**Background**

A group of nursing homes needs two carers each time a resident goes from bed to toilet. It wants a patient transfer assist robot for ward trials: a powered machine that takes a seated person from a bed or chair, carries them to the toilet and sets them down, with one carer in charge.

**Goals**

- Lift a patient of up to 100 kg who can't stand, with a trunk 250 to 400 mm wide.
- Take patients from seats and beds 400 to 500 mm high, and set them down on toilets 400 to 450 mm high.
- Nothing has to be worked under the patient's body first.
- The patient rides sitting; what they sit on carries 1,000 N. Hand holds for patient and carer take 250 N.
- Travel under its own power at 0.3 m/s or more.
- Work an eight-hour shift with 20 transfers on one charge.
- After a power failure, one carer can let the patient down gently and push the machine away.

**Constraints**

- Pass doors 900 mm wide, and turn round in the 1,500 mm of free floor in a barrier-free toilet.
- Straddle toilets whose foot is up to 300 mm wide, and reach under beds with 200 mm of free height.
- Level indoor floors, with door strips up to 5 mm high.
- Mass up to 170 kg. Supply 24 V, charged from an outside charger.
- All surfaces near the patient are soft or rounded, and can be wiped with disinfectant.
- 20 machines a year. Parts and tooling together should cost no more than 18,000 euros a machine.
- The homes' own technicians service it with hand tools.

**Design reasoning**

**What the patient asks of the machine**

A patient of 100 kg weighs 981 N. He sits behind the machine's column, facing it, so the lift always works at a long reach. The worst moment comes low down, with his trunk tipped back a little: his centre of gravity is then 788 mm from the lift axis, and 981 N × 0.788 m = 773 N m. The arm and head add about 140 N m by estimate, so the lift must give some 910 N m. His legs may give way, so the hold on the trunk must carry his whole weight.

**Taking hold of the trunk**

A sling would be cheap, but someone has to work it under the patient, which the brief rules out. I lean him on a chest pad and close two padded arms on his sides. The pads close to about 220 mm apart and open to about 800 mm, which covers trunks of 250 to 400 mm.

Each arm has a 30 N m gear motor with a 4:1 pinion and sector: 30 × 4 × 0.96 = 115 N m, or 450 N at a pad 255 mm out. With a friction of 0.5, two pads hold only 450 N of the 981 N. So each pad has a roll along its top that lies under the patient's arm, on a steel rib made for 500 N. At the rib's root, 500 N × 40 mm on a section 130 × 5 mm gives 37 N/mm², and S235 yields at 235. The two ribs can carry him with no friction at all.

**An arm rather than a mast**

A telescopic mast would need guides that carry 770 N m at full height. A swinging arm needs one pivot. Its rear hinge rises from 540 to 904 mm as the arm swings from -12 to +28 degrees. A second axis at that hinge tips the chest pad from upright to leaning forward, so that he lies on it as he rises.

A gearbox on the lift axis would have to give over 900 N m, and would be a costly special at 20 machines a year. A ball screw on a 120 mm crank does it with a standard 200 W motor: 1.27 N m × 6 through spur gears, on a 4 mm lead at 90%, gives 10.8 kN. The lever is never under 111 mm, which makes 1,200 N m. The tilt needs 981 N × 0.207 m = 203 N m plus the head's weight. A 100 W motor and a 5 mm lead give 4.3 kN on 82 mm or more, or 350 N m. Both cylinders share one gear case, gear set and head, which saves set-ups.

The lift cylinder rocks on two 16 mm trunnions. At 10.8 kN each carries 5.4 kN, about 12 mm from the middle of its lug: 161 N/mm², or 202 at the drive's peak of 1,500 N m. Quenched and tempered 42CrMo4 yields at about 750. The arm is a welded steel box on a 35 mm shaft in two 6207 bearings.

**Turning in a toilet**

With fixed drive wheels the machine would turn about a point between them, and its rear handles, 970 mm behind, would sweep a circle of 2 m. That fails the 1,500 mm. So each drive wheel steers through ±90 degrees. With the wheels at about 58 degrees the machine turns about its own middle, in 1.3 m. It can also go sideways.

Each tyre runs 39 mm beside its steering axis. With half the machine's weight on it and the brake shut, it drags with 0.7 × 700 N × 0.039 m = 19 N m; the steering gives 21 N m, and 42 at its peak. The wheel motors give 10 N m each on a 75 mm radius, or 267 N together. Rolling 240 kg takes about 70 N.

**Rails round the toilet and under the bed**

Two rails of 60 × 40 × 3 tube run back to casters, low at the feet and raised over the casters. If all 240 kg stood on the casters, each would carry its rated 120 kg, and a rail would see 1,177 N × 615 mm, or about 105 N/mm². The patient's weight can hang 63 mm behind the casters when they are turned forward. The machine then stays down if its centre of gravity lies more than 45 mm in front of them. Column, batteries and wheel drives all stand at the front.

The seat rides on a bridge of 40 × 20 × 2 tube from rail to rail. With 1,000 N on a plate 160 mm wide, the middle sees 105 N m and 73 N/mm². It swings up at a toilet. At a bed it lifts off with its hinge, since only the rails fit below.

**When something fails**

Each screw drive has a brake, a safety nut and a one-way damper on the screw itself. If a gear or brake fails, 100 kg turn the lift screw with about 4.4 N m, and the damper lets the patient down at roughly 80 mm/s. A pull knob on the column lifts the lift brake by hand; another frees the tilt, and a 4 mm key frees each holding arm.

The head closes onto the arm, so foam switch mats cover the arm's top and stop the tilt. Three stop buttons open the contactor directly. Two of them face the carer who works from behind.

**How 20 a year are made**

The cost aim rules out injection moulds. The sculpted covers are sintered in PA12 and painted, with 3 mm walls and screw posts built in. The long, shallow rail covers and foot tray are formed from ABS sheet, so they have draft. Frame and arm are sawn tube and laser-cut S235, welded and powder coated. The head is lighter: bolted aluminium plates on a milled knuckle. Shafts, housings and bushes are turned. The pads are foam in simple moulds, with a sprayed skin that wipes clean.

Motors, ball screws, dampers, bearings, casters, drivers, sensors and two 12 V, 22 Ah lead batteries are bought. Lead is heavy, but cheap, and its weight sits at the front.

**Leads through the joints**

No cable hangs outside. The harness climbs the column, passes close round the lift axis in a bow and runs inside the arm. The 7 mm wheel motor leads drop through the kingpins' 12 mm bores. Two 3.5 mm leads run down each holding pivot's 8 mm bore, so that the joint only twists them.

**Building and servicing it**

Once the deck is on, the lift cylinder goes into the welded frame, then column plates, arm and head. The holding arms are built onto the head on dowels. Electronics, wheel modules, covers and batteries follow, and the seat drops in last. For service a pod comes off with four screws, and each wheel cover parts into two halves with the wheel in place.

**Check against the brief**

- **100 kg:** the lift is met by calculation, 910 of 1,200 N m. The wrists and links behind the ribs have still to be worked out for 500 N each. Grip and comfort are to be tested; the friction of 0.5 is an assumption.
- **Trunk 250 to 400 mm:** met by geometry. At 250 mm only 15 mm of foam is pressed on each side, so the full grip is to be tested.
- **Nothing worked under the body:** met, the arms close from the sides.
- **Seats 400 to 500 mm, toilets 400 to 450 mm:** by geometry the hinge still has about 130 mm to rise from a 500 mm bed. To be tested with people. Swung up, the seat keeps the rolls under the arms from sinking below about 920 mm with the trunk upright; for many patients on a low toilet it has to come off.
- **1,000 N on the seat:** met. The cushion's middle lies 48 mm behind the bridge, and with that twist the 73 N/mm² become about 79 of 235.
- **250 N on the hand holds:** met at the handlebar, from whose end it twists the force sensor with 60 of 100 N m. Not shown for the patient's grip, on one M5 screw a foot, nor for the rear handles, whose pull goes through the wrists and holding drives: both have to be worked out.
- **0.3 m/s:** met, 0.4 m/s.
- **Shift on one charge:** to be tested. Half of 528 Wh allows 33 W on average; what drivers, brakes, contactor and motors draw has to be added up first.
- **Letting down without power:** met by calculation, at roughly 80 mm/s against the damper, to be tested.
- **Pushing away without power:** missed with a flat battery. The wheel brakes have no levers and are lifted electrically. Both drives need brakes with a hand lever that latches open, within reach on the outer sides of the wheel covers, whose ends only just pass the apron, and a switch that bars lift and travel meanwhile. The brakes lie on the wheels' inner sides, so the levers' way round the tyres has to be worked out. If the power fails in a turn, the wheels stand askew: turning them straight by hand, against their steering gears, and the force to push the machine are then to be tested.
- **Doors:** met with the holding arms shut and the seat in: 744 mm, and about 785 mm while the wheels swing round.
- **Turning in 1,500 mm:** met with the seat in, 1.3 m. Swung up, the seat stands out on the right and leaves hardly any room to spare, so the carer has to turn before swinging it up, and swing it in again before turning to leave.
- **Toilet foot 300 mm:** met, 385 mm between the rail covers and at least 345 mm with the casters turned inward.
- **Beds with 200 mm:** met with the seat off. The cover over the seat's left cradles is highest, at 179 mm.
- **Door strips 5 mm:** missed from a standstill, to be tested with a run-up. With a patient on, the casters ask for over 600 N from a standstill, more than the drives' peak of 533 N, so the machine needs a run-up. The wheel covers clear the floor by only 8 mm. The instructions tell the carer to back off and take a strip at 0.4 m/s: 240 kg then hold 19 J, and lifting even all of them by 5 mm takes 12 J. If the run-up fails, the casters need larger wheels.
- **170 kg:** 140 kg by design, to be weighed.
- **Service with hand tools:** met for covers, batteries, drivers and motors; the lift, tilt and steering bearings are pressed in. The lift housings have holes for a press tool's pins, but no tool is in the model yet: hand-screwed ones for all three have to be drawn and supplied with the machines.
- **24 V:** met, two 12 V batteries in series, with a socket for the outside charger.
- **Soft or rounded, wipeable surfaces:** met for pads and covers; missed at the seat's hinge, whose two 6 mm steel plates stand bare above the right rail. They need rounded, wipeable covers that lift off with the seat. Their shape has to be worked out, as the seat's leg swings out between the plates, and the gas spring and the pedal pass close by. On the left rail the cradles' plates would stand bare by 32 mm, so a rounded PA12 cover hides them and leaves 21 mm under a bed. The seat drops in through a mouth with rounded edges, and the plates' edges below it are rounded too. Whether a wipe reaches all round inside the mouth is to be tested.
- **18,000 euros:** not costed; parts and tooling have to be priced before release. Standard motors, shared gear cases, printed covers and lead batteries serve it.

**Locked wheels, door strips and bare plates**

The model that follows has neither the hand levers on the wheel brakes, with their switch, nor the covers at the seat's hinge. Both hold up its release, and so does the run-up over a door strip until it is tested. The press tools, the costing and the strength of the wrists, links, patient's grip and rear handles have to be settled before release too.

design.py (build123d, millimetres) builds the pieces and their assembly, and ends with product, the parts list, where each made piece names the folder of its shop programs. Its other words: bodies: what moves as one, the first standing still; joins: how the copies of a body hold; joints: a tree, each at 0 in the pose drawn; stops: copies that meet at the end of a range; loops: pins that close a linkage; couples: gears, screws, belts and cables; rolls: how it runs on the floor; cables: drawn only; order: each copy with the way it comes from, and how far; show: about six seconds of the product at work; along: threaded on before the wire is fixed; seat: steadied by a rider; carries: the load of its use; yearly: how many are made in a year; spec: the ratings, loads, sizes and flows of such a product; drives: what moves each axis; tools: tool points with their payload. Part 1 of 6:

FILE: design.py
"""Robot. x points forward, y to the robot's left; the origin lies on the floor between the drive wheels."""
import math
from functools import cache

from build123d import *


SIDES = (1, -1)  # left, right
WALL = 3  # of all covers
SEAM = 0.3  # half the gap between two covers
GROOVE_W, GROOVE_DEPTH = 1, 0.8  # a fine seam within one cover

# Axes
STEER_Y = 262
WHEEL_D = 150
CASTER_X, CASTER_TRAIL, CASTER_D = -803, 28, 75
A1_X, A1_Z = -50, 500  # lift
A2_X, A2_Z = -610, 660  # tilt
LEAN = 20  # of the chest pad from upright
A3_U, A3_Y = -12, 262  # holding arms; u runs forward from A2 square to the chest pad, w up along it
WRIST_U, WRIST_Y, TOE_IN = -172, 282, 6
SEAT_X, SEAT_Y, SEAT_Z = -762, 250, 165  # hinge of the seat's bridge
LIFT_RANGE, TILT_RANGE, HUG_RANGE = (-12, 28), (-40, 0), (-18, 50)
STEER_SWING, WRIST_SWING, SEAT_SWING = 90, 10, 95
WRIST_RANGE = (-2 * WRIST_SWING, 0)  # a squeezed pad lies on its outer stop, still toed in

# Skin of the base. Corners are (u, v, radius), anticlockwise.
COVER_SEAM_X, COVER_SEAM_Z = -108, 320
CHEEK_Y0, CHEEK_Y1, COLLAR_Y, RECESS_Z = 99, 155, 163, 480
CHEEK = [(-130, 300, 1), (114, 300, 1), (111, 480, 600), (84, 697, 125), (-130, 697, 1)]
COLLAR = [(-140, 290, 1), (108, 290, 1), (106, 450, 500), (82, 598, 112), (-140, 598, 1)]
FRONT_PANEL_X, FRONT_BLEND_Z = 109, 380
KNEE_LIP_Z = 532  # a finger on this lip stays clear of the lowered arm
NICHE_X, NICHE_Y, NICHE_Z, LOWERING_AT = -155, (102, 144), (600, 668), (-169, 120)  # the lowering knob stands in the back of the left cheek
KNEE_ROWS = [(300, -216, -178), (380, -214, -178), (410, -223, -178), (480, -221, -190), (550, -203, -190), (620, -196, -176), (697, -195, -176)]  # z, x of the back, x of the flank
SHIN_ROWS = [(50, -266, -190), (150, -265, -190), (230, -260, -188), (275, -235, -182), (305, -217, -178), (330, -216, -178)]
APRON = [(-170, -125, 1), (48, -125, 30), (86, -157, 12), (114, -157, 12), (114, 157, 12), (86, 157, 12), (48, 125, 30), (-170, 125, 1)]
APRON_Z, POD_Y, POD_Z, POD_SEAM_Z = 16, 164, 199, 310
BUMPER_Z, BUMPER_L, BUMPER_H, BUMPER_T = 30, 290, 20, 10
POD_RIGHT_ROWS = [(150, -150, 120, 587), (220, -150, 120, 586), (280, -148, 119, 584), (335, -138, 117, 578)]  # y, x of the back, x of the front, top
POD_LEFT_ROWS = [(150, -150, 120, 587), (220, -150, 120, 581), (290, -149, 119, 564)]
FIN_FOOT_ROWS = [(240, -148, 118, 420), (300, -148, 118, 420), (360, -146, 115, 420)]
FIN_ROWS = [(340, -150, 120, 560), (366, -150, 120, 560)]
DOOR_Y, FIN_Y = 308, 300
HOOD_DISH, HOOD_DISH_Y, HOOD_SEAM_X, HOOD_SEAM_Y = [(-124, 380, 6), (79, 380, 6), (50, 539, 80), (-124, 539, 22)], 282, -95, 174
WHEEL_COVER_ROWS = [(0, 112), (35, 121), (90, 127), (140, 123), (183, 112)]  # z, half length
WHEEL_COVER_W, WHEEL_COVER_Z = 134, 8
CASTER_COVER, CASTER_COVER_W = [(-73, -20, 1), (64, -20, 1), (64, 96, 14), (-73, 96, 48)], 72
RAIL_TOP = [(-130, -10), (-130, 61), (-582, 61, 30), (-708, 143, 45), (-900, 143), (-900, -10)]
RAIL_HEM = [(-120, -30), (-120, 9), (-605, 9), (-740, 97), (-910, 97), (-910, -30)]
RAIL_PLAN = [(-110, 192), (-110, 327), (-620, 327, 600), (-872, 312, 40), (-872, 192, 34)]
RAIL_LEDGE_X, RAIL_LEDGE_Y, RAIL_EDGE_R, DRAFT = -584, 299, 10, 3
RAIL_CAPS, RAIL_CAP_D, CAP_T = [(-776, 119), (-663, 80)], 44, 6  # inside the right rail, by the seat's hinge
CRADLE_COVER_L, CRADLE_COVER_TOP, CRADLE_MOUTH = 84, 179, (62, 28)  # on the left rail
TRAY_FRONT, TRAY_BACK, TRAY_Y, TRAY_HEM, TRAY_TOP, RIM_W = -290, -574, 317, 62, 83, 24
TRAY = [(TRAY_FRONT + 60, -TRAY_Y), (TRAY_FRONT + 60, TRAY_Y), (TRAY_BACK, TRAY_Y, 45), (TRAY_BACK, 100, 45), (-430, 100, 70), (-430, -100, 70), (TRAY_BACK, -100, 45),
        (TRAY_BACK, -TRAY_Y, 45)]
TOE_X = -152
TOE = [(-320, 40, 1), (TOE_X, 40, 1), (TOE_X, 274, 8), (-174, 274, 8), (-177, 88, 75), (-320, 82, 1)]
TOE_WELL = [(-340, 61), (-170, 61, 45), (-166, 300), (-340, 300)]
TREAD, TREAD_T = [(-542, 134, 22), (-282, 134, 8), (-282, 168, 8), (-218, 168, 8), (-218, 285, 8), (-542, 285, 22)], 3
LIP_NOTCH_W, LIP_NOTCH_H = 68, 8

# Skin of the arm
ARM_ROWS = [(-660, 700, 672, 650, 618, 86), (-600, 716, 674, 648, 616, 88), (-530, 742, 684, 652, 620, 91), (-480, 760, 696, 662, 628, 93), (-400, 767, 720, 688, 653, 96),
            (-320, 767, 736, 704, 664, 96), (-260, 767, 742, 707, 658, 96), (-215, 767, 743, 708, 630, 96), (-180, 767, 743, 708, 590, 96), (-90, 767, 743, 708, 575, 96)]  # x, top, both creases, underside, half width
ARM_SEAMS = (-100, -479)
ARM_MOUTH = [(-700, 699), (-482, 699), (-399, 768), (-399, 800), (-700, 800)]
ARM_TIP_R, DRUM_FRONT_R, DRUM_BACK_R, DRUM_Y = 41, 138, 148, 91.5
DRUM_FRONT_Z, DRUM_SIDE_Z, DRUM_BACK_Z = 428, 480, 463  # lower edges of the drum
ELBOW_ROWS = [(578, 82, 92), (620, 75, 93), (676, 57, 94), (720, 34, 96), (745, 20, 95), (767, 6, 84)]  # z, x of the front, half width

# Skin of the holder
HEAD_ROWS = [(770, -60, 68, 84), (785, -40, 73, 98), (806, -34, 76, 113), (840, -56, 76, 116), (872, -77, 75, 112), (903, -98, 73, 104)]  # z, x of the nose, half width there and under the pad
HEAD_CAP_X, HEAD_SEAM_X, HEAD_END_X, CAP_SLANT = -153, -380, -516, 28
KEYPAD_X, KEYPAD_Z, KEYPAD_LEAN = -56, 846, 33
BEZEL_W, BEZEL_H, BEZEL_T, PANEL_W, PANEL_H, PANEL_DEPTH = 138, 92, 5.5, 114, 70, 1.5
KEY_D, DIAL_D, DIAL_AT, STOP_AT, STOP_HOLE, STOP_BACK = 14, 52, (-2, 6), (42, 6), 16.2, 34
KEYS = [(-2, 23), (-2, -11), (-19, 6), (15, 6), (-20, -24), (16, -24), (-42, 6)]
BAR_X, BAR_Z, BAR_D, BAR_WALL, BAR_R, BAR_HALF, BAR_TIP_Y, BAR_DROP = -118, 876, 32, 2, 76, 162, 112, 39
GRIP_SWITCH_Y, GRIP_SWITCH_ARC, GRIP_SWITCH_T, BAR_LEADS_Y, BAR_LEAD_D = (84, 160), 60, 1, (50, 90), 5  # enabling switches under the handlebar
PAD_KNEE_X, PAD_Z, PAD_SLOPE, PAD_PLATE_T = -310, 808, 27, 6  # underside of the forearm pad's plate
FOREARM_ROWS = [(-580, 140, 915), (-500, 140, 904), (-400, 136, 888), (-310, 131, 886), (-240, 125, 903), (-190, 119, 916), (-156, 112, 914)]  # x, half width, top
WELT_T, WELT_H = 1.5, 3  # the piping round the forearm pad and the cushion
GRIP_D, GRIP_WALL, GRIP_S, GRIP_Y, GRIP_H, GRIP_R = 25, 3, 112, 96, 100, 45  # the patient's grip; S up the slope of the plate
CHEST_U, CHEST_T, CHEST_W0, CHEST_W1, CHEST_Y, CHEST_SEAM_Y = -57, 57, -55, 270, 162, 118
HUB = [(-74, -25, 42), (50, -25, 42), (50, 211, 42), (-74, 211, 42)]
HUB_Y0, HUB_Y1, HUB_SLOT = 165, 300, [(-90, 38, 1), (10, 38, 6), (28, 60, 6), (28, 122, 6), (-90, 122, 1)]
SHOULDER, SHOULDER_Y1 = [(-660, 703, 2), (-486, 703, 8), (-407, 768, 2), (-660, 768, 2)], 80
SLEEVE, SLEEVE_Y = [(-80, 15, 1), (40, 15, 24), (40, 133, 20), (-80, 133, 1)], 95
SHELL = [(-198, 34, 14), (-100, 14, 400), (-16, 14, 8), (-22, 214, 8), (-105, 230, 400), (-184, 230, 14)]  # from the wrist
SHELL_IN, SHELL_OUT, SHELL_SEAM_Y = -12, 27, 0
HUG_PAD_U, HUG_PAD_W, HUG_PAD_L, HUG_PAD_H, HUG_PAD_R, HUG_PAD_T = -99, 114, 186, 212, 34, 74
BOLSTER, BOLSTER_T = [(-80, 30, 26), (80, 30, 26), (80, 100, 26), (-80, 100, 26)], 94  # the roll of each pad that lies under the patient's arm
REAR_GRIP_W, REAR_GRIP_R, REAR_GRIP_U, REAR_GRIP_LEG = 126, 66, -176, 52
BOSS_U, BOSS_W, BOSS_D, BOSS_Y, BOSS_SEAM_Y = -108, 78, 96, 308, 296
WRIST_CAP_W, WRIST_CAP_D = 129, 28
LOBE, LOBE_Y = [(-153, 115, 5), (-97, 115, 5), (-97, 184, 16), (-153, 194, 8)], (268, 302)
PENDANT, PENDANT_Y = [(-142, 62, 6), (-86, 62, 6), (-86, 98, 6), (-142, 98, 6)], 372
REAR_STOP_Y, REAR_STOP_NICHE, REAR_STOP_DEPTH, PENDANT_LEAD_Y = 347, (39, 29), 12, 324  # a stop button faces the carer from each side keypad
PENDANT_NOTCH, PENDANT_NOTCH_DEPTH = [(-124, 55, 1), (-104, 55, 1), (-104, 74, 2), (-124, 74, 2)], 1.5
PENDANT_FOOT, PENDANT_FOOT_Y = [(-139, 56, 4), (-89, 56, 4), (-89, 80, 4), (-139, 80, 4)], 328
CUSHION_X, CUSHION_L, CUSHION_W, CUSHION_R, CUSHION_Z, CUSHION_T, CUSHION_WELT_Z = -810, 302, 310, 115, 339, 51, 18

# Screws
PITCH = {3: 0.5, 4: 0.7, 5: 0.8, 6: 1, 8: 1.25, 10: 1.5, 12: 1.75, 16: 2}
SWITCH_PITCH = 0.5  # inductive switches have the fine thread M5 x 0.5
CLEAR = {3: 3.4, 4: 4.5, 5: 5.5, 6: 6.6, 8: 9, 12: 13}
POST_D, WELL_D, EAR_D, EAR_L, PILOT_D = 14, 8.5, 18, 13, 2.8  # bosses in the covers
LEAD = 0.5  # lead-in chamfers
FLANGE_T = 4  # of the pivot pins
SEAT_GRIP = 0.02  # bearing seats lie in the middle of N7
DOWEL_D, DOWEL_HOLE = 8.01, 7.98  # hardened dowels 8 m6, pressed into holes from an undersize reamer

# Base frame
TUBE_W, TUBE_H, TUBE_WALL, TUBE_R = 60, 40, 3, 5
RAIL_Y, RAIL_Z, TAIL_Z, RAMP = 255, 34, 120, 33
RAIL_FRONT, RAIL_KNEE, RAIL_END, TIE_X, BEARER_X = -156, -595, -850, 50, -388
TAIL_SCREW_X, CABLE_HOLE_D, CABLE_HOLE_Y = -835, 10, 84
RAIL_TOP_Z, TAIL_TOP_Z = RAIL_Z + TUBE_H / 2, TAIL_Z + TUBE_H / 2
SLEEVE_D, LUG_T, RIVET_NUT_D, RIVET_NUT_L = 22, 6, 6, 9
FOOT_Y, PLATE_T, FOOT_HEEL_X = 100, 8, RAIL_FRONT - TUBE_W + TUBE_R
FOOT = [(RAIL_FRONT, 14), (85, 14, 6), (85, 100, 6), (-160, 100, 40), (FOOT_HEEL_X, 66, 6), (FOOT_HEEL_X, RAIL_TOP_Z), (RAIL_FRONT, RAIL_TOP_Z)]
FOOT_BOLTS, FOOT_DOWELS = [(-130, 63), (-120, 87), (-10, 63), (-40, 87), (62, 87)], [(-80, 75), (25, 75)]
DECK_T = 4
DECK_TOP = RAIL_TOP_Z + DECK_T
DECK = [(-570, -313, 20), (-159, -313, 3), (-159, -127, 3), (-226, -127, 8), (-226, 127, 8), (-159, 127, 3), (-159, 313, 3), (-570, 313, 20), (-570, 108, 40), (-422, 108, 70),
        (-422, -108, 70), (-570, -108, 40)]
DECK_SCREWS_X, LEDGE_SCREWS, TRAY_SCREWS, TOE_SCREWS = (-190, -360, -545), [(-230, 306), (-500, 306)], [(-505, 190), (-320, 190)], [(-270, 205), (-235, 205)]

# Column
COLUMN_Y = FOOT_Y + PLATE_T
COLUMN_OUT = COLUMN_Y + PLATE_T
COLUMN = [(-150, 50, 6), (85, 50, 6), (85, 530, 80), (45, 640, 80), (-35, 688, 40), (-150, 688, 8)]
COLUMN_WINDOWS = [[(-112, 118, 15), (-25, 118, 15), (-25, 232, 15), (-112, 232, 15)], [(-110, 368, 15), (30, 385, 15), (30, 425, 15), (-110, 425, 15)]]
HARNESS_AT, HARNESS_D = (52, 272), 36
A1_D, A1_BEARING_D, A1_BEARING_W, A1_SPIGOT_D, A1_FLANGE_D, A1_BOLT_R, A1_HOUSING_L = 35, 72, 17, 84, 112, 49, 24
A1_PUSH_R = 20.5  # the pins of a press tool reach the bearing's inner ring here
COWL_SCREWS, KNEE_SCREWS, SHIN_SCREWS, APRON_SCREWS_Z = [(-65, 675), (-65, 597), (60, 400)], [(-130, 660), (-130, 350)], [(-130, 290), (-130, 225)], (62, 170)
RACK_X, RACK_T, RACK_Z0, RACK_Z1, RACK_BACK, RACK_SCREWS = 20, 4, 108, 372, -18, [(-3, 130), (-3, 190), (-3, 361)]
DRIVERS, DRIVER_EAR, DRIVER_DEPTH = [(y, z) for z in (134, 186, 238) for y in (52, -52)], 39, 22
MOTOR_PLUG, MOTOR_PLUG_L = [(17, -5), (29, -5), (29, 2), (26, 5), (17, 5)], 10  # the cut corner keys it
BOARD_Z, BOARD_W, BOARD_H, BOARD_T, BOARD_LIFT, BOARD_HOLES = 328, 150, 80, 1.6, 6, [(a, b) for a in (-70, 0, 70) for b in (-35, 35)]
BOARD_PLUGS = {"arm": (-52, 24), "tilt low": (-31, 24), "tilt high": (-18, 24), "lift low": (14, 24), "lift high": (27, 24), "tilt encoder": (49, 24),
               "lift encoder": (54, -24), "drivers": (33, -24), "coil": (16, -24), "supply": (-18, -24), "charger": (-50, -24),
               "seat": (-2, 24), "saddle": (-18, 33), "load": (0, -25), "strips": (-62, -24), "freewheel": (16, -33)}
CONTACTOR_AT, FUSE_AT, BUS_AT, RACK_EAR = (55, 160), (-55, 160), (0, 212), 30
RACK_SLOT, SOCKET_Z = [(-84, 264, 6), (84, 264, 6), (84, 284, 6), (-84, 284, 6)], 110
PANEL_Z, MAIN_SWITCH_Y, FREEWHEEL_Y = 76, -52, 52  # the controls in the apron
MAIN_SWITCH_D, MAIN_SWITCH_L, FREEWHEEL_D, FREEWHEEL_L, KNOB_D, KNOB_L = 38, 42, 22, 36, 12, 22

# Pods
OUTRIGGER_Z, OUTRIGGER_R, OUTRIGGER_TOP = 200, 10, 302
OUTRIGGER = [(-100, 110), (80, 110), (80, 166, 4), (115, 166, 3), (115, 190, 10), (104, 296, 12), (30, 310, 30), (-40, 310, 30), (-134, 196, 15), (-134, 168, 4), (-100, 168, 4)]
OUTRIGGER_BOLTS, POD_SCREWS = [(x, z) for x in (-80, 2) for z in (260, 286)], [(-124, 178), (109, 178)]
BRACKET_X, BRACKET_FOOT_X, BRACKET_Y, BRACKET_Z, BRACKET_H, BRACKET_T = -141, -110, 245, 508, 44, 4  # it ties the top of each pod to the column
BRACKET_BOLTS, BRACKET_SCREWS_Y = [(-119, -12), (-119, 12)], (190, 230)
SHELF_Z, SHELF_T, SHELF_X0, SHELF_X1, SHELF_Y, SHELF_TOP, SHELF_SCREWS = 305, 3, -100, 36, 280, 350, [(-80, 335), (18, 335)]
BATTERY_X, BATTERY_Y, BATTERY_L, BATTERY_W, BATTERY_H, STAY_Y = -37, 221, 181, 77, 167, 42
LIP_Y, LIP_H, POLE_X, POLE_H, FUSE_POST_Y, FUSE_H = (198, 232), 24, 70, 4, 20, 16
KING_D, KING_BORE, KING_BEARING_D, KING_BEARING_W, KING_HOUSING_D, KING_HOUSING_L, KING_FLANGE_D, KING_BOLT_R = 25, 12, 47, 12, 58, 44, 84, 35.5
STEER_MODULE, STEER_TEETH, STEER_PINION_TEETH, STEER_GEAR_Z, STEER_GEAR_W, STEER_GEAR_BORE, STEER_BOLT_R = 1.5, 80, 20, 185, 12, 34, 24
STEER_MOTOR_X, STEER_MOTOR_PILOT, STEER_MOTOR_BOLT_R = STEER_MODULE * (STEER_TEETH + STEER_PINION_TEETH) / 2, 36, 30
GUARD_SCREWS = [(-73, 0), (101, 0)]
FORK_Z, FORK_LEG_Y, FORK_SCREWS, WHEEL_BOLT_R, WHEEL_PILOT = 166, 8, [(x, y) for x in (-68, 68) for y in (-22, 22)], 38, 42
WHEEL_Y, WHEEL_W, RIM_D, AXLE_D, AXLE_L = 19, 40, 120, 20, 31
CASTER_CROWN_Z, CASTER_SCREWS = 86, [(36, 0), (-34, 0)]

# Screw cylinders, along z from the trunnions with the motor toward x
GEAR_MODULE, WHEEL_TEETH, PINION_TEETH, BACKLASH = 1, 102, 17, 0.08
MOTOR_X = GEAR_MODULE * (WHEEL_TEETH + PINION_TEETH) / 2
MOTOR_Z, MOTOR_SQUARE, MOTOR_PILOT, MOTOR_BOLT_R, MOTOR_SHAFT = -6, 60, 50, 35, 8  # 60 mm servo flange
CASE = [(-58, -58, 14), (20, -58, 40), (94, -34, 12), (94, 34, 12), (20, 58, 40), (-58, 58, 14)]
CASE_BOTTOM, CASE_ROOF, CASE_TOP, CASE_STEP_X, CASE_ROOM_D, LID_T, LID_SCREWS = -38, -13, 13, 28.5, 108, 5, [(-47, -47), (-47, 47), (84, -10), (84, 10)]
SCREW_JOURNAL, SCREW_BEARING_D, SCREW_BEARING_W, SCREW_BEARING_Z, GEAR_Z, GEAR_W = 12, 32, 10, -9, -26, 10
BARREL_D, BARREL_BORE, BARREL_Z, HEAD_SQUARE, HEAD_T, STAY_R = 50, 44, 16, 56, 20, 30.5
PUSH_D, COLLAR_D, COLLAR_L, BUSH_D, BUFFER_T, NUT_Z = 32, 43, 22, 36, 3, 23
LIMIT_SWITCH_L, STOP_RING_T = 16, 3.8
LEVER_R, LEVER_DROP, CASING_DROP = 36, 36, 20  # a brake's release lever and the stop of its Bowden casing, from the motor's axis and from its end
DAMPER_D, DAMPER_T, DAMPER_DISC, DAMPER_EAR, DAMPER_SHAFT, DAMPER_FLAT = 70, 12, 60, 41, 10, 4
TRUNNION_D, TRUNNION_Y, TRUNNION_FLANGE, TRUNNION_SCREW_R = 16, 62, 36, 13
TRUNNION_BUSH_D, TRUNNION_BUSH_L, TRUNNION_PLAY = 19, 15, 0.2
# screw and its lead, nut body and its length with the safety nut, nut thread, barrel, push tube, depth of its bore, rod and eye, reach of the rod end, its width and head, its ball,
# bore and outside of its washers, stroke, motor, tie rods
LIFT = dict(screw=20, lead=4, nut=38, nut_l=58, nose=35, barrel=179, push=150, bore=106, rod=16, rod_end=64, eye=(21, 42), ball=28.58, washer=(25, 40), stroke=82, motor=135, stay=220)
TILT = dict(screw=16, lead=5, nut=32, nut_l=54, nose=30, barrel=155, push=126, bore=86, rod=12, rod_end=50, eye=(16, 32), ball=22.23, washer=(21, 37), stroke=62, motor=105, stay=200)
LIFT_ROD_L, ROD_DEPTH, STAY_DEPTH = 90, 23, 10
TILT_ROD_D, TILT_ROD_L, TILT_ROD_ENDS, RELIEF_L = 20, 308, (35, 30), 3
EYE_SHARE = 0.72  # a rod end's housing is so much of its ball's width
LIFT_FOOT, LIFT_CRANK, LIFT_CRANK_DROP = (-172, 119), 120, 8
LIFT_LUG_W, LIFT_LUG_R = 56, 24
TILT_FOOT, TILT_CRANK = (-62, 694), 90

# Arm
ARM_PLATE = [(-98, 455, 45), (-2, 455, 45), (24, 690, 60), (-6, 754, 10), (-404, 754, 60), (-480, 690, 40), (-640, 690, 30), (-640, 630, 30), (-520, 630, 200), (-325, 682, 220),
             (-230, 662, 70), (-104, 530, 60)]
ARM_HUB_D, ARM_HUB_Y, CRANK_Y, CRANK_EYE_R, ARM_SET_Y, ARM_SEAT_Y = 56, 96, 11, 21, 40, 105
ARM_ROOF_X, ARM_ROOF_Z, SKIN_T = (-390, -130), 750, 3
BELLY_X, BELLY_Z, BELLY_BACK, BELLY_FRONT, BELLY_FALL, BELLY_R = -330, 682, 190, 80, (13, 7), 4
ARM_SCREWS, ELBOW_SCREWS, TIP_SCREWS = [(-414, 728), (-113, 746), (-113, 716)], [(-87, 742), (-20, 620)], [(-505, 662), (-550, 652)]
STRIP_Z, STRIP_T, STRIP_EDGE_R = 758, 10, 5  # under the head, the top of the arm is a soft switch mat from edge to edge
STRIP_X, STRIP_Y, STRIP_W, STRIP_LEAD_X = (-398, -101), 43, 85, -109
NOSE_STRIP_X, NOSE_STRIP_Y, NOSE_LEAD_X = (-99, -21), 84, -88
SHOULDER_STRIP_X, SHOULDER_STRIP_Y, SHOULDER_STRIP_T, SHOULDER_LEAD = (-585, -418), (55, 75), 4, (-550, 62)
TILT_KNOB_AT, TILT_KNOB_LEAN, KNOB_SEAT_D = (-204, 618), 39, 30  # the tilt's release knob, in the arch under the arm
ARM_CABLE_BAR, COLUMN_CABLE_BAR, CABLE_BAR_D = (-113, 575), (-27, 357), 8
A2_D, A2_BEARING_D, A2_BEARING_W, A2_FLANGE_D, A2_SCREW_R, A2_READER_R, A2_SHOULDER_D = 25, 52, 15, 48, 19, 31, 45

# Holder, in u and w
KNUCKLE, KNUCKLE_Y, KNUCKLE_SLOT, KNUCKLE_SLOT_W = [(-35, -35, 35), (35, -35, 35), (40, 122, 8), (-22, 122), (-22, 31, 12), (-35, 13, 20)], 40, 19, 54
SPINE_BOLTS, CRANK_PIN_D, CRANK_FLANGE_D, CRANK_SCREW_R = [(-8, 66), (26, 66), (26, 110)], 12, 30, 11
SPINE_Z, SPINE_FRONT, SPINE_BLOCKS_X, SPINE_BLOCK_L, SPINE_BLOCK_H, SHOULDER_SCREWS = 776, -112, (-335, -420), 24, 19, [(-518, 742), (-492, 756)]
SPINE_CABLE_AT = (-545, 782)
SENSOR_X, SENSOR_Z, SENSOR_D, SENSOR_H, SENSOR_BOLT_R, SENSOR_BLOCK_L, SENSOR_BLOCK_H, TAB_T = -152, 827, 50, 25, 17, 60, 24, 8
BEAM_U0, BEAM_U1, BEAM_W0, BEAM_W1, BEAM_Y = -56, -22, 40, 116, 222
BEAM_BOLTS, CHEST_BOLTS, FORK_BOLTS_Y = [(y, w) for y in (-25, 25) for w in (51, 105)], [(y, w) for y in (-128, 128) for w in (51, 105)], (185, 203)
FORK_DOWELS_Y, FORK_DOWEL_D, FORK_DOWEL_L = (172, 216), 6, 30  # two dowels take the twist of each yoke and keep its bush in line
CHEST_PLATE, CHEST_PLATE_T = [(-146, -38, 40), (146, -38, 40), (146, 208, 20), (-146, 208, 20)], 6
PAD_PLATE_BACK, PAD_PLATE_S, PAD_SCREW_Y, HEAD_SCREW_Y, CAP_SCREW = -570, 152, 20, 8, (-72, 58)
KEY_BOARD, KEY_BOARD_Z, KEY_BOARD_HOLES = [(-52, -34, 3), (30, -34, 3), (30, 34, 3), (-52, 34, 3)], -16.9, [(-46, 28), (-46, -28), (24, 28), (-2, -29)]
KEY_PLUGS = {"arm": (-20, -26), "left keypad": (16, -26), "right keypad": (-42, -14), "left strip": (22, -12), "right strip": (-45, 14), "stop": (20, 14), "sensor": (-10, 27),
             "left stop": (8, 27), "right stop": (-31, 15), "grips": (-28, 27), "motors": (22, 1)}
KEYMAT = [(-51, -4, 4), (-28, -33, 4), (-10, -33, 2), (-10, -22, 2), (6, -22, 2), (6, -33, 2), (26, -33, 4), (26, 17, 4), (9, 33, 4), (-14, 33, 4), (-51, 16, 4)]
KEYMAT_T, KEYMAT_FEET = 1.5, [(-30, -8), (18, -8), (-18, 21), (13, 21)]
KEY_WEB_D, KEY_WEB_T = (13, 16.5), 0.6  # the back of each key lies 0.3 over its tactile switch of 6 x 6 x 5

# Holding arms, from their pivot
YOKE, YOKE_T = [(-44, -96, 4), (-8, -96, 4), (-8, -44, 16), (26, -24, 16), (26, 26, 24), (-44, 26, 16)], 12
MOTOR_YOKE, HUB_SCREWS = [(-44, -96, 4), (52, -96, 6), (52, 26, 20), (-44, 26, 16)], [(-28, 16), (24, 16)]
A3_D, A3_BUSH_D, A3_BUSH_FLANGE, LINK_H, LINK_R, LINK_END, LINK_FLAT = 20, 24, 2, 72, 32, 10, 4
HUG_MODULE, SECTOR_TEETH, HUG_PINION_TEETH, HUG_GEAR_W0, HUG_GEAR_W = 1.5, 72, 18, 6, 16
SECTOR, SECTOR_HUB_D, STOP_R, STOP_L, STOP_OVERRUN = (-97.5, -12.5), 40, 40, 30, 1  # the sector's flanks, in degrees
HUG_MOTOR_ANGLE, HUG_MOTOR_D, HUG_MOTOR_L, HUG_MOTOR_PILOT, HUG_MOTOR_BOLT_R, HUG_SHAFT, HUG_JOURNAL, HUG_JOURNAL_L = -70, 52, 139, 32, 30, 12, 22, 9.5
HUB_MOUTH, HUB_MOUTH_W, RELEASE_D = (-60, 44), (-1, 185), 5
LINK_WAIST, LINK_HEEL = (-35, 6, 18), -25  # the link is hollowed so that 25 mm stay clear between it and the beam, also when it is shut
A3_END_PLAY = 0.3  # of the link between the flanges of its bushes
PIN_HEX, PIN_HEX_PLAY, SECTOR_PILOT = 17, 0.04, 16.8
PIN_SEAT_D, PIN_BORE, PIN_TURN, PIN_WINDOW_W, PIN_WINDOW_L = 24, 8, 25, 9, 22  # the pin's key and its cable window are turned from the link's length
LINK_KEY_W, LINK_KEY_H, LINK_KEY_L, LINK_KEY_SUNK, LINK_KEYWAY = 8, 7, 56, 4, 3.3  # DIN 6885 key 8 x 7
WRIST_DOWEL_D, WRIST_DOWEL_L = 4, 20
CARRIER_T, CARRIER_W0, CARRIER_W1, CARRIER_BACK, CARRIER_FOOT, WRIST_D, WRIST_L = 20, 8, 195, -112, 36, 10, 130
CARRIER_BOLTS, SHELL_SCREWS_U, BOSS_SCREW_W = [(u, w) for u in (-40, -98) for w in (60, 180)], (-50, -95), 30
HUG_PLATE, HUG_PLATE_T = [(-174, 42, 8), (-26, 42, 8), (-26, 208, 8), (-174, 208, 8)], 5
RIB_W, RIB_L, RIB_REACH, RIB_R = 187, 130, 40, 18  # the steel core of a bolster

# Seat
BRIDGE_W, BRIDGE_H, BRIDGE_WALL, BRIDGE_R, BRIDGE_FOOT, BRIDGE_KNEE, BRIDGE_TOP, BRIDGE_BEND = 40, 20, 2, 60, 152, 200, 319, 50
SEAT_PIN_D, SEAT_SLEEVE_D, SEAT_STOP_D, SEAT_STOP_L, SEAT_PLATE_T = 10, 14, 8, 24, 5
SEAT_PLATE, SEAT_BOLTS = [(-850, -80, 12), (-714, -80, 12), (-714, 80, 12), (-850, 80, 12)], [(x, y) for x in (-835, -728) for y in (-62, 62)]
SADDLE_W, SADDLE_PIN_D, SADDLE_PIN_L, SADDLE_PIN_X = 28, 16, 50, 15  # the hinge stands on two pins in the right tail, and lifts off with the seat
SEAT_SWITCH_GAP, SADDLE_SWITCH_X, GUSSET_L, GUSSET_Y = 0.5, 10, 50, 40
SEAT_FOOT_H, SEAT_FOOT_LEAN = 8, 45  # a wedge leads the free leg between the cradles from 9 mm off; saddle and hinge let it stray 5.5
STRUT_FOOT, STRUT_HEAD, STRUT_X = (-224, 157), (-128, 290), -730.5
PEDAL, PEDAL_Z = [(-835, -234, 8), (-780, -234, 2), (-780, -240), (-744, -240), (-744, -215, 6), (-775, -186, 10), (-835, -186, 8)], 186


# Helpers

SIDE, PLAN, FRONT = Plane.XZ, Plane.XY, Plane.YZ  # SIDE looks toward the right, so that its offsets are -y
LOW, HIGH = (Align.CENTER, Align.CENTER, Align.MIN), (Align.CENTER, Align.CENTER, Align.MAX)
CUT, KEEP = Mode.SUBTRACT, Mode.INTERSECT


def sin(degrees):
    return math.sin(math.radians(degrees))


def cos(degrees):
    return math.cos(math.radians(degrees))


def tan(degrees):
    return math.tan(math.radians(degrees))


def ring(radius, count, start=0):
    return [(radius * cos(start + 360 * k / count), radius * sin(start + 360 * k / count)) for k in range(count)]


def rect(u0, u1, v0, v1, radius=0):
    return [(u0, v0, radius), (u1, v0, radius), (u1, v1, radius), (u0, v1, radius)]


def outline(corners, inset=0):
    """The face inside corners (u, v, radius), drawn in by inset: one number, or one for each side."""
    count = len(corners)
    insets = inset if isinstance(inset, list) else [inset] * count
    points = [Vector(c[0], c[1]) for c in corners]
    ways = [(points[(k + 1) % count] - points[k]).normalized() for k in range(count)]
    turns = [math.atan2(ways[k - 1].cross(ways[k]).Z, ways[k - 1].dot(ways[k])) for k in range(count)]
    points = [p + (ways[k] * insets[k - 1] - ways[k - 1] * insets[k]) / math.sin(turns[k]) for k, p in enumerate(points)]
    radii = [max(c[2] - math.copysign(1, turns[k]) * min(insets[k - 1], insets[k]), 0.8) if len(c) > 2 and c[2] else 0 for k, c in enumerate(corners)]
    legs = [r * math.tan(abs(t) / 2) for r, t in zip(radii, turns)]
    room = [min(1, 0.98 * (points[(k + 1) % count] - points[k]).length / max(legs[k] + legs[(k + 1) % count], 1e-9)) for k in range(count)]
    legs = [leg * min(room[k - 1], room[k]) for k, leg in enumerate(legs)]
    edges = []
    for k, p in enumerate(points):
        if legs[k]:
            edges.append(Edge.make_tangent_arc(p - ways[k - 1] * legs[k], ways[k - 1], p + ways[k] * legs[k]))
        edges.append(Edge.make_line(p + ways[k] * legs[k], points[(k + 1) % count] - ways[k] * legs[(k + 1) % count]))
    return Face(Wire(edges))


def prism(corners, plane, start, end, inset=0, mode=Mode.ADD):
    """Extrudes an outline, in the part that is being built, between two offsets of a plane."""
    return extrude(plane.offset(min(start, end)) * outline(corners, inset), amount=abs(end - start), dir=plane.z_dir, mode=mode)


def blend(rows, station):
    """The row at a station, on curves that pass through the given rows and never overshoot them."""
    k = max(i for i in range(len(rows) - 1) if i == 0 or rows[i][0] <= station)
    rates = [[(v - u) / (b[0] - a[0]) for u, v in zip(a, b)] for a, b in zip(rows, rows[1:])]
    slopes = [rates[0], *([2 * p * q / (p + q) if p * q > 0 else 0 for p, q in zip(a, b)] for a, b in zip(rates, rates[1:])), rates[-1]]
    h = rows[k + 1][0] - rows[k][0]
    t = (station - rows[k][0]) / h
    return [(1 + 2 * t) * (1 - t) ** 2 * a + t * (1 - t) ** 2 * h * p + t * t * (3 - 2 * t) * b + t * t * (t - 1) * h * q for a, b, p,
            q in zip(rows[k], rows[k + 1], slopes[k], slopes[k + 1])]


def hull(rows, corners, plane, ends=(0, 0), wall=0):
    """A smooth solid, lofted along a plane's normal through corners(*row); a row starts with its offset. ends: the edge radius at each end, or 0 for an open one.
    With wall it is the room inside, which runs past an open end."""
    def section(station, more=0):
        here, ahead = (corners(*blend(rows, s)[1:]) for s in (station, station + 1))
        insets = []
        for a, b, c, d in zip(here, here[1:] + here[:1], ahead, ahead[1:] + ahead[:1]):
            slope = Vector(b[0] - a[0], b[1] - a[1]).normalized().cross(Vector(c[0] + d[0] - a[0] - b[0], c[1] + d[1] - a[1] - b[1]) / 2).Z
            insets.append(wall * math.hypot(1, slope) + more)
        return (plane.offset(station) * outline(here, insets)).outer_wire()

    r0, r1 = (max(r - wall, 1) if r else 0 for r in ends)
    first, last = rows[0][0] + (wall if r0 else -wall / 3), rows[-1][0] - (wall if r1 else -wall / 3)
    steps = max(2, 2 * len(rows) - 2)
    runs = [[section(first + r0 + (last - r1 - first - r0) * k / steps) for k in range(steps + 1)]]
    if r0:
        runs.insert(0, [section(first + r0 * (1 - sin(a)), r0 * (1 - cos(a))) for a in (90, 67.5, 45, 22.5)] + runs[0][:1])
    if r1:
        runs.append(runs[-1][-1:] + [section(last - r1 * (1 - sin(a)), r1 * (1 - cos(a))) for a in (22.5, 45, 67.5, 90)])
    sides = [f for run in runs for f in Solid.make_loft(run).faces() if f.geom_type != GeomType.PLANE or abs(f.normal_at().dot(plane.z_dir)) < 0.99]
    return Solid(Shell([*sides, Face(runs[0][0]), Face(runs[-1][-1])])).fix()


def pillow(corners, plane, start, end, ends, wall=0, taper=0):
    """An outline with rounded edges, drawn in by taper at its far end."""
    middle = Vector(*(sum(c[k] for c in corners) / len(corners) for k in (0, 1)))
    size = max((Vector(c[0], c[1]) - middle).length for c in corners)
    shrunk = lambda t: [(middle.X + (u - middle.X) * (1 - t / size), middle.Y + (v - middle.Y) * (1 - t / size), r) for u, v, r in corners]
    return hull([(start, 0), (end, taper)], shrunk, plane, ends, wall)


def seat(at, way):
    """Where a screw's head bears; way points out of the work."""
    return Location(Plane(origin=at, z_dir=way))


def flank(points, y):
    """Seats on a face that looks outward at y, from points (x, z)."""
    return [seat((x, y, z), (0, math.copysign(1, y), 0)) for x, z in points]


def rod(place, d, start, end):
    return Solid.make_cylinder(d / 2, end - start, Plane(place * Pos(0, 0, start)))


def drill(seats, d, depth, above=0):
    add([rod(s, d, -depth, above) for s in seats], mode=CUT)


def lead_in(seats, d):
    """Chamfers the mouths of bores."""
    add([Solid.make_cone(d / 2 - 1, d / 2 + LEAD + 1, LEAD + 2, Plane(s * Pos(0, 0, -LEAD - 1))) for s in seats], mode=CUT)


def tap(seats, m, depth):
    """Blind tapped holes, drilled three pitches deeper than the thread."""
    drill(seats, m, depth)
    drill(seats, m - PITCH[m], depth + 3 * PITCH[m])


def posts(seats, length=70):
    """What stays of a cover's room round its screw wells."""
    return [rod(s, POST_D, -WALL, length) for s in seats]


def wells(seats, length=70):
    drill(seats, CLEAR[4], WALL + 1)
    drill(seats, WELL_D, 0, length)


def ears(seats):
    """Bosses across a seam, which lies WALL under each seat."""
    return [rod(s, EAR_D, -WALL - EAR_L, 0) for s in seats]


def ear_holes(seats):
    drill(seats, 4, WALL, 1)
    drill(seats, PILOT_D, WALL + EAR_L - 2)


def trim(x=(-2000, 2000), y=(-2000, 2000), z=(-2000, 2000), mode=KEEP):
    add(Solid.make_box(x[1] - x[0], y[1] - y[0], z[1] - z[0], Plane((x[0], y[0], z[0]))), mode=mode)


def groove(body, x=(-2000, 2000), y=(-2000, 2000), z=(-2000, 2000)):
    """A fine seam in a cover's skin, where a thin slab crosses it."""
    add(Solid.make_box(x[1] - x[0], y[1] - y[0], z[1] - z[0], Plane((x[0], y[0], z[0]))) - body(GROOVE_DEPTH), mode=CUT)


def bores(points, d, z=0, depth=200):
    """Holes along z, down from that height."""
    drill([Pos(u, v, z) for u, v in points], d, depth)


def turned(profile):
    """Revolves corners (diameter, z) or (diameter, z, chamfer) about z, in the part that is being built."""
    points, corners = [Vector(c[0] / 2, 0, c[1]) for c in profile], []
    for k, p in enumerate(points):
        size = profile[k][2] if len(profile[k]) > 2 else 0
        corners += [p + (q - p).normalized() * size for q in (points[k - 1], points[(k + 1) % len(points)])] if size else [p]
    revolve(Face(Wire.make_polygon(corners)), Axis.Z)


def teeth(module, count):
    """The face of an involute spur gear of 20 degrees, with a tooth on x."""
    pitch_r = module * count / 2
    base_r, tip_r, root_r = pitch_r * cos(20), pitch_r + module, pitch_r - 1.25 * module
    involute = lambda r: math.degrees(math.tan(a := math.acos(min(base_r / r, 1))) - a)
    half = lambda r: 90 / count - math.degrees(BACKLASH / 2 / pitch_r) + involute(pitch_r) - involute(r)
    radii, edges = (max(base_r, root_r), pitch_r, tip_r), []
    for k in range(count):
        at = lambda r, side, k=k: Vector(r * cos(360 * k / count + side * half(r)), r * sin(360 * k / count + side * half(r)))
        edges += [Edge.make_three_point_arc(*(at(r, side) for r in radii)) for side in (-1, 1)]
        edges += [Edge.make_line(at(tip_r, -1), at(tip_r, 1)), Edge.make_line(at(root_r, 1), at(root_r, -1, k + 1))]
        if base_r > root_r:
            edges += [Edge.make_line(at(root_r, side), at(base_r, side)) for side in (-1, 1)]
    return Face(Wire(edges))


def mirrored(make):
    """The right-hand twin of a left-hand piece."""
    with BuildPart() as twin:
        add(make())
        mirror(about=Plane.XZ, mode=Mode.REPLACE)
    return twin.part


# Places

def plate_at(y, thickness):
    """For a flat piece that is drawn in x and z: it lies from y outward."""
    return Pos(0, y + thickness * (y > 0), 0) * Location(SIDE)


def across(x):
    """For a flat piece that is drawn in y and z: it lies from x forward."""
    return Pos(x, 0, 0) * Location(FRONT)


def aimed(foot, head, normal):
    """A frame at foot whose z points at head and whose y is normal."""
    way = (Vector(head) - Vector(foot)).normalized()
    return Location(Plane(origin=foot, x_dir=Vector(normal).cross(way), z_dir=way))


def both(points, y):
    return [s for side in SIDES for s in flank(points, side * y)]


def pairs(points, z, way=1):
    """Upright seats at points (x, y) on the left, then at their twins on the right."""
    return [seat((x, side * y, z), (0, 0, way)) for side in SIDES for x, y in points]


def around(centre, radius, count, start=0):
    return [(centre[0] + u, centre[1] + v) for u, v in ring(radius, count, start)]


def leaning(u, w):
    """x and z of a point of the holder."""
    return A2_X + u * cos(LEAN) + w * sin(LEAN), A2_Z - u * sin(LEAN) + w * cos(LEAN)


def hub_at(side, w, thickness=0):
    """For a flat piece of a holding arm, drawn from the left pivot: the right one is the same, turned over."""
    return HOLDER * Pos(A3_U, side * A3_Y, w + thickness * (side < 0)) * Rot(180 * (side < 0), 0, 0)


def on_hub(side, points, w, way=1):
    return [HOLDER * seat((A3_U + u, side * (A3_Y + v), w), (0, 0, way)) for u, v in points]


def wrist_at(side):
    return HOLDER * Pos(WRIST_U, side * WRIST_Y, 0) * Rot(0, 0, side * TOE_IN)


OVER = Rot(180, 0, 0)
HOLDER = Pos(A2_X, 0, A2_Z) * Rot(0, LEAN, 0)
KEYPAD = Location(Plane(origin=(KEYPAD_X, 0, KEYPAD_Z), x_dir=(0, 1, 0), z_dir=(cos(KEYPAD_LEAN), 0, sin(KEYPAD_LEAN))))
SLOPE = Pos(PAD_KNEE_X, 0, PAD_Z) * Rot(0, -PAD_SLOPE, 0)
HANDLEBAR = Pos(BAR_X, 0, BAR_Z) * Rot(0, -BAR_DROP, 0)
MODULES = [Pos(0, side * STEER_Y, 0) * Rot(0, 0, 180 * (side < 0)) for side in SIDES]
AXLE = Pos(0, 0, WHEEL_D / 2) * Rot(-90, 0, 0)  # in a module, with z outward
CASTERS = [Pos(CASTER_X, side * RAIL_Y, 0) for side in SIDES]
STEER_MOTORS = [Pos(STEER_MOTOR_X, side * STEER_Y, OUTRIGGER_Z + PLATE_T) for side in SIDES]
LIFT_PIN = (A1_X - LIFT_CRANK * cos(LIFT_CRANK_DROP), A1_Z - LIFT_CRANK * sin(LIFT_CRANK_DROP))
TILT_PIN = leaning(0, TILT_CRANK)
CYLINDERS = [aimed((foot[0], 0, foot[1]), (pin[0], 0, pin[1]), (0, side, 0)) for foot, pin, side in ((LIFT_FOOT, LIFT_PIN, 1), (TILT_FOOT, TILT_PIN, -1))]
LIFT["length"], TILT["length"] = math.dist(LIFT_FOOT, LIFT_PIN), math.dist(TILT_FOOT, TILT_PIN)
LIFT["nut_z"], TILT["nut_z"] = NUT_Z + LIFT_CRANK * (sin(-LIFT_RANGE[0] + LIFT_CRANK_DROP) - sin(LIFT_CRANK_DROP)), NUT_Z
STRUT = aimed((STRUT_X, *STRUT_FOOT), (STRUT_X, *STRUT_HEAD), (1, 0, 0))
STRUT_L = math.dist(STRUT_FOOT, STRUT_HEAD)
SEAT_LUGS_X = (SEAT_X - BRIDGE_W / 2 - 1 - LUG_T, SEAT_X + BRIDGE_W / 2 + 1)
SEAT_STOP = (-SEAT_Y - SEAT_STOP_L * sin(SEAT_SWING) - (BRIDGE_H + SEAT_STOP_D) / 2 * cos(SEAT_SWING),
             SEAT_Z + SEAT_STOP_L * cos(SEAT_SWING) - (BRIDGE_H + SEAT_STOP_D) / 2 * sin(SEAT_SWING))
RAMP_L, TAIL_X = (TAIL_Z - RAIL_Z) / sin(RAMP), RAIL_KNEE - (TAIL_Z - RAIL_Z) / tan(RAMP)
ARM_OUT, SPINE_OUT = TRUNNION_Y + LUG_T, KNUCKLE_Y + PLATE_T
LINK_W0, YOKE_TOP = BEAM_W0 + A3_BUSH_FLANGE, BEAM_W1 + YOKE_T
BEAM_U, YOKE_BOLTS = (BEAM_U0 + BEAM_U1) / 2, [((BEAM_U0 + BEAM_U1) / 2 - A3_U, y - A3_Y) for y in FORK_BOLTS_Y]
YOKE_DOWELS = [(BEAM_U - A3_U, y - A3_Y) for y in FORK_DOWELS_Y]
WRIST_AT = (WRIST_U - A3_U, WRIST_Y - A3_Y)
HUG_MOTOR_AT = ring(HUG_MODULE * (SECTOR_TEETH + HUG_PINION_TEETH) / 2, 1, HUG_MOTOR_ANGLE)[0]
STOP_PINS = [ring(STOP_R, 1, edge - end + k * (STOP_OVERRUN + math.degrees(math.asin(DOWEL_D / 2 / STOP_R))))[0] for edge, end, k in zip(SECTOR[::-1], HUG_RANGE, (1, -1))]
PIN_W0, PIN_WINDOW_AT, LID_Z = HUG_GEAR_W0 + 0.5, BOSS_W + (PIN_WINDOW_L - PIN_WINDOW_W) / 2 - 1, CASE_BOTTOM - LID_T
PIVOTS = [HOLDER * Pos(A3_U, side * A3_Y, 0) * Rot(0, 0, -side * PIN_TURN) for side in SIDES]
PENDANT_U, PENDANT_W = (PENDANT[0][0] + PENDANT[1][0]) / 2, (PENDANT[0][1] + PENDANT[2][1]) / 2
REAR_STOPS = [seat((PENDANT[0][0] + REAR_STOP_DEPTH, side * REAR_STOP_Y, PENDANT_W), (-1, 0, 0)) for side in SIDES]
SADDLE_PINS = [(SEAT_X + k * SADDLE_PIN_X, -SEAT_Y) for k in (-1, 1)]
SEAT_SWITCHES = [(SEAT_X, SEAT_Y - BRIDGE_H / 4, BRIDGE_FOOT - SEAT_FOOT_H - SEAT_SWITCH_GAP),  # one sees the seat's foot, the other the saddle's stop dowel
                 (SEAT_X + SADDLE_SWITCH_X, SEAT_STOP[0], SEAT_STOP[1] - SEAT_STOP_D / 2 - SEAT_SWITCH_GAP)]
MAIN_SWITCH, FREEWHEEL = (seat((APRON[3][0], y, PANEL_Z), (1, 0, 0)) for y in (MAIN_SWITCH_Y, FREEWHEEL_Y))
RIB_IN_PAD = Pos(0, RIB_W - HUG_PAD_W + HUG_PLATE_T, 0) * Rot(90, 0, 0)
LOWERING = Pos(*LOWERING_AT, NICHE_Z[0])
TILT_KNOB = seat((TILT_KNOB_AT[0], LEVER_R, TILT_KNOB_AT[1]), (-cos(TILT_KNOB_LEAN), 0, -sin(TILT_KNOB_LEAN)))
BRACKETS = [Pos(0, 0, BRACKET_Z) * Rot(180 * (side < 0), 0, 0) for side in SIDES]
BRACKET_SEATS = [seat((BRACKET_X - WALL, side * y, BRACKET_Z), (-1, 0, 0)) for side in SIDES for y in BRACKET_SCREWS_Y]
COWL_SEATS, KNEE_SEATS, SHIN_SEATS = (both(points, COLUMN_OUT + WALL) for points in (COWL_SCREWS, KNEE_SCREWS, SHIN_SCREWS))
APRON_SEATS = [seat((COLUMN[1][0] + WALL, side * (COLUMN_Y + PLATE_T / 2), z), (1, 0, 0)) for side in SIDES for z in APRON_SCREWS_Z]
ARM_SEATS, ELBOW_SEATS, TIP_SEATS = (both(points, ARM_OUT + WALL) for points in (ARM_SCREWS, ELBOW_SCREWS, TIP_SCREWS))
SHOULDER_SEATS = both(SHOULDER_SCREWS, SPINE_OUT + WALL)
HOOD_SEATS = pairs([(-141, 180), (-139, 262), (107, 220)], POD_SEAM_Z - WALL, -1)
DOOR_SEATS = [seat((x, y, z), (0, -math.copysign(1, y), 0)) for y, points in ((FIN_Y - WALL, [(-138, 335), (104, 335), (-20, 410)]),
    (WALL - DOOR_Y, [(-133, 335), (104, 335), (-40, 571)])) for x, z in points]
HEAD_SEATS = [*pairs([(SENSOR_X, 28)], SENSOR_Z - SENSOR_BLOCK_H - WALL, -1), *(s for x in SPINE_BLOCKS_X for s in pairs([(x, HEAD_SCREW_Y)], PAD_Z - SPINE_BLOCK_H - WALL, -1))]
CAP_SEATS = pairs([CAP_SCREW], HEAD_ROWS[0][0] + 2 * WALL, -1)
WHEEL_COVER_SEATS = [Pos(x, y, FORK_Z + WALL) for x, y in FORK_SCREWS]
CASTER_SEATS = [Pos(x, y, CASTER_CROWN_Z + WALL) for x, y in CASTER_SCREWS]
SHELL_SEATS = [seat((u, 0, CARRIER_FOOT - WALL), (0, 0, -1)) for u in SHELL_SCREWS_U]
BOSS_POINTS = [(BOSS_U, BOSS_W + k * BOSS_SCREW_W) for k in (-1, 1)]


# The skin: each body is the outside of a limb, or with wall the room inside it

@cache
def cowl_body(wall=0):
    with BuildPart() as body:
        for side in SIDES:
            add(pillow(CHEEK, SIDE, *sorted((side * CHEEK_Y0, side * CHEEK_Y1)), (5, 13)[::side], wall))
            if not wall:
                add(pillow(COLLAR, SIDE, *sorted((side * (CHEEK_Y1 - 25), side * COLLAR_Y)), (0, 8)[::side]))
        prism(rect(-150, FRONT_PANEL_X, 280, RECESS_Z), SIDE, -CHEEK_Y0 - 20, CHEEK_Y0 + 20, wall)
    return body.part


def column_back(back, flank_x):
    return [(-90, -CHEEK_Y1, 1), (-90, CHEEK_Y1, 1), (flank_x, CHEEK_Y1, 42), (back, 66, 90), (back, -66, 90), (flank_x, -CHEEK_Y1, 42)]


@cache
def knee_body(wall=0):
    with BuildPart() as body:
        add(hull(KNEE_ROWS, column_back, PLAN, (0, 13), wall))
        prism(rect(-CHEEK_Y0, CHEEK_Y0, KNEE_LIP_Z, 800, 6), FRONT, -300, 0, -wall, CUT)
        prism(rect(*NICHE_Y, *NICHE_Z, 6), FRONT, -300, NICHE_X + wall, -wall, CUT)
    return body.part


@cache
def shin_body(wall=0):
    return hull(SHIN_ROWS, column_back, PLAN, wall=wall)


def pod_side(back, front, top):
    return [(back, 150, 1), (front + 1, 150, 1), (front - 3, top - 246, 500), (front - 48, top, 105), (back, top, 45)]


@cache
def right_pod_body(wall=0):
    return hull(POD_RIGHT_ROWS, pod_side, SIDE, (0, 28), wall)

@cache
def left_pod_body(wall=0):
    with BuildPart() as body:
        add(hull(POD_LEFT_ROWS, pod_side, SIDE, (0, 14), wall))
        add(pillow(HOOD_DISH, SIDE, HOOD_DISH_Y, FIN_Y, (7, 0), -wall), mode=CUT)
        add(hull(FIN_FOOT_ROWS, lambda back, front, top: [(back, 140, 1), (front, 140, 1), (front - 3, 320, 300), (front - 16, top, 22), (back, top, 22)], SIDE, (0, 8), wall))
        add(hull(FIN_ROWS, pod_side, SIDE, (8, 14), wall))
        mirror(about=Plane.XZ, mode=Mode.REPLACE)
    return body.part


@cache
def wheel_cover_body(wall=0):
    return hull(WHEEL_COVER_ROWS, lambda half: rect(-half, half, -WHEEL_COVER_W / 2, WHEEL_COVER_W / 2, 48), PLAN, (0, 24), wall)


@cache
def caster_cover_body(wall=0):
    return pillow(CASTER_COVER, SIDE, -CASTER_COVER_W / 2, CASTER_COVER_W / 2, (13, 13), wall)


@cache
def rail_body(wall=0):
    with BuildPart() as body:
        extrude(outline(RAIL_PLAN, wall), amount=160, taper=DRAFT)
        prism(RAIL_TOP, SIDE, -400, 0, wall, KEEP)
        tops = [f for f in body.faces() if f.normal_at().Z > 0.5]
        fillet([e for f in tops for e in f.edges() if sum(e in g.edges() for g in tops) == 1 and e.center().X < RAIL_TOP[0][0] - 10], RAIL_EDGE_R - wall)
    return body.part


@cache
def tray_body(wall=0):
    with BuildPart() as body:
        extrude(PLAN.offset(40) * outline(TRAY, wall - 1), amount=TRAY_TOP - 40 - wall, taper=DRAFT)
        well = [(u + 100 * (u > TRAY_FRONT), *rest) for u, *rest in TRAY]
        extrude(PLAN.offset(TRAY_TOP + 1) * outline(well, RIM_W - 1 - wall), amount=DECK_TOP + WALL - wall - TRAY_TOP - 1, taper=2, mode=CUT)
        behind = lambda z: [e for e in body.edges() if abs(e.center().Z - z) < 0.01 and e.center().X < TRAY_FRONT + 50]
        fillet(behind(TRAY_TOP - wall), 8 - wall)
        fillet(behind(DECK_TOP + WALL - wall), 5 + wall)
    return body.part


@cache
def toe_body(wall=0):
    with BuildPart() as body:
        add(pillow(TOE, SIDE, -TRAY_Y, -CHEEK_Y1 - 2, (7, 0), wall))
        prism(TOE_WELL, SIDE, RIM_W - TRAY_Y - wall, 0, -wall, CUT)
    return body.part


def arm_section(top, upper, lower, under, half):
    right = [(half - 17, under, 12), (half - 3, lower, 14), (half, upper, 8), (half - 12, top, 10)]
    return right + [(-y, z, r) for y, z, r in right[::-1]]


@cache
def arm_body(wall=0):
    with BuildPart() as body:
        add(hull(ARM_ROWS, arm_section, FRONT, wall=wall))
        with BuildSketch(SIDE.offset(-120)):
            with Locations((A2_X, A2_Z)):
                Rectangle(100, 200, align=(Align.MAX, Align.CENTER))
                Circle(ARM_TIP_R - wall, mode=CUT)
        extrude(amount=240, mode=CUT)
        trim(z=(0, STRIP_Z - wall))
        with Locations(SIDE * Pos(A1_X, A1_Z)):
            Cylinder(DRUM_BACK_R - wall, 2 * (DRUM_Y - wall))
    return body.part
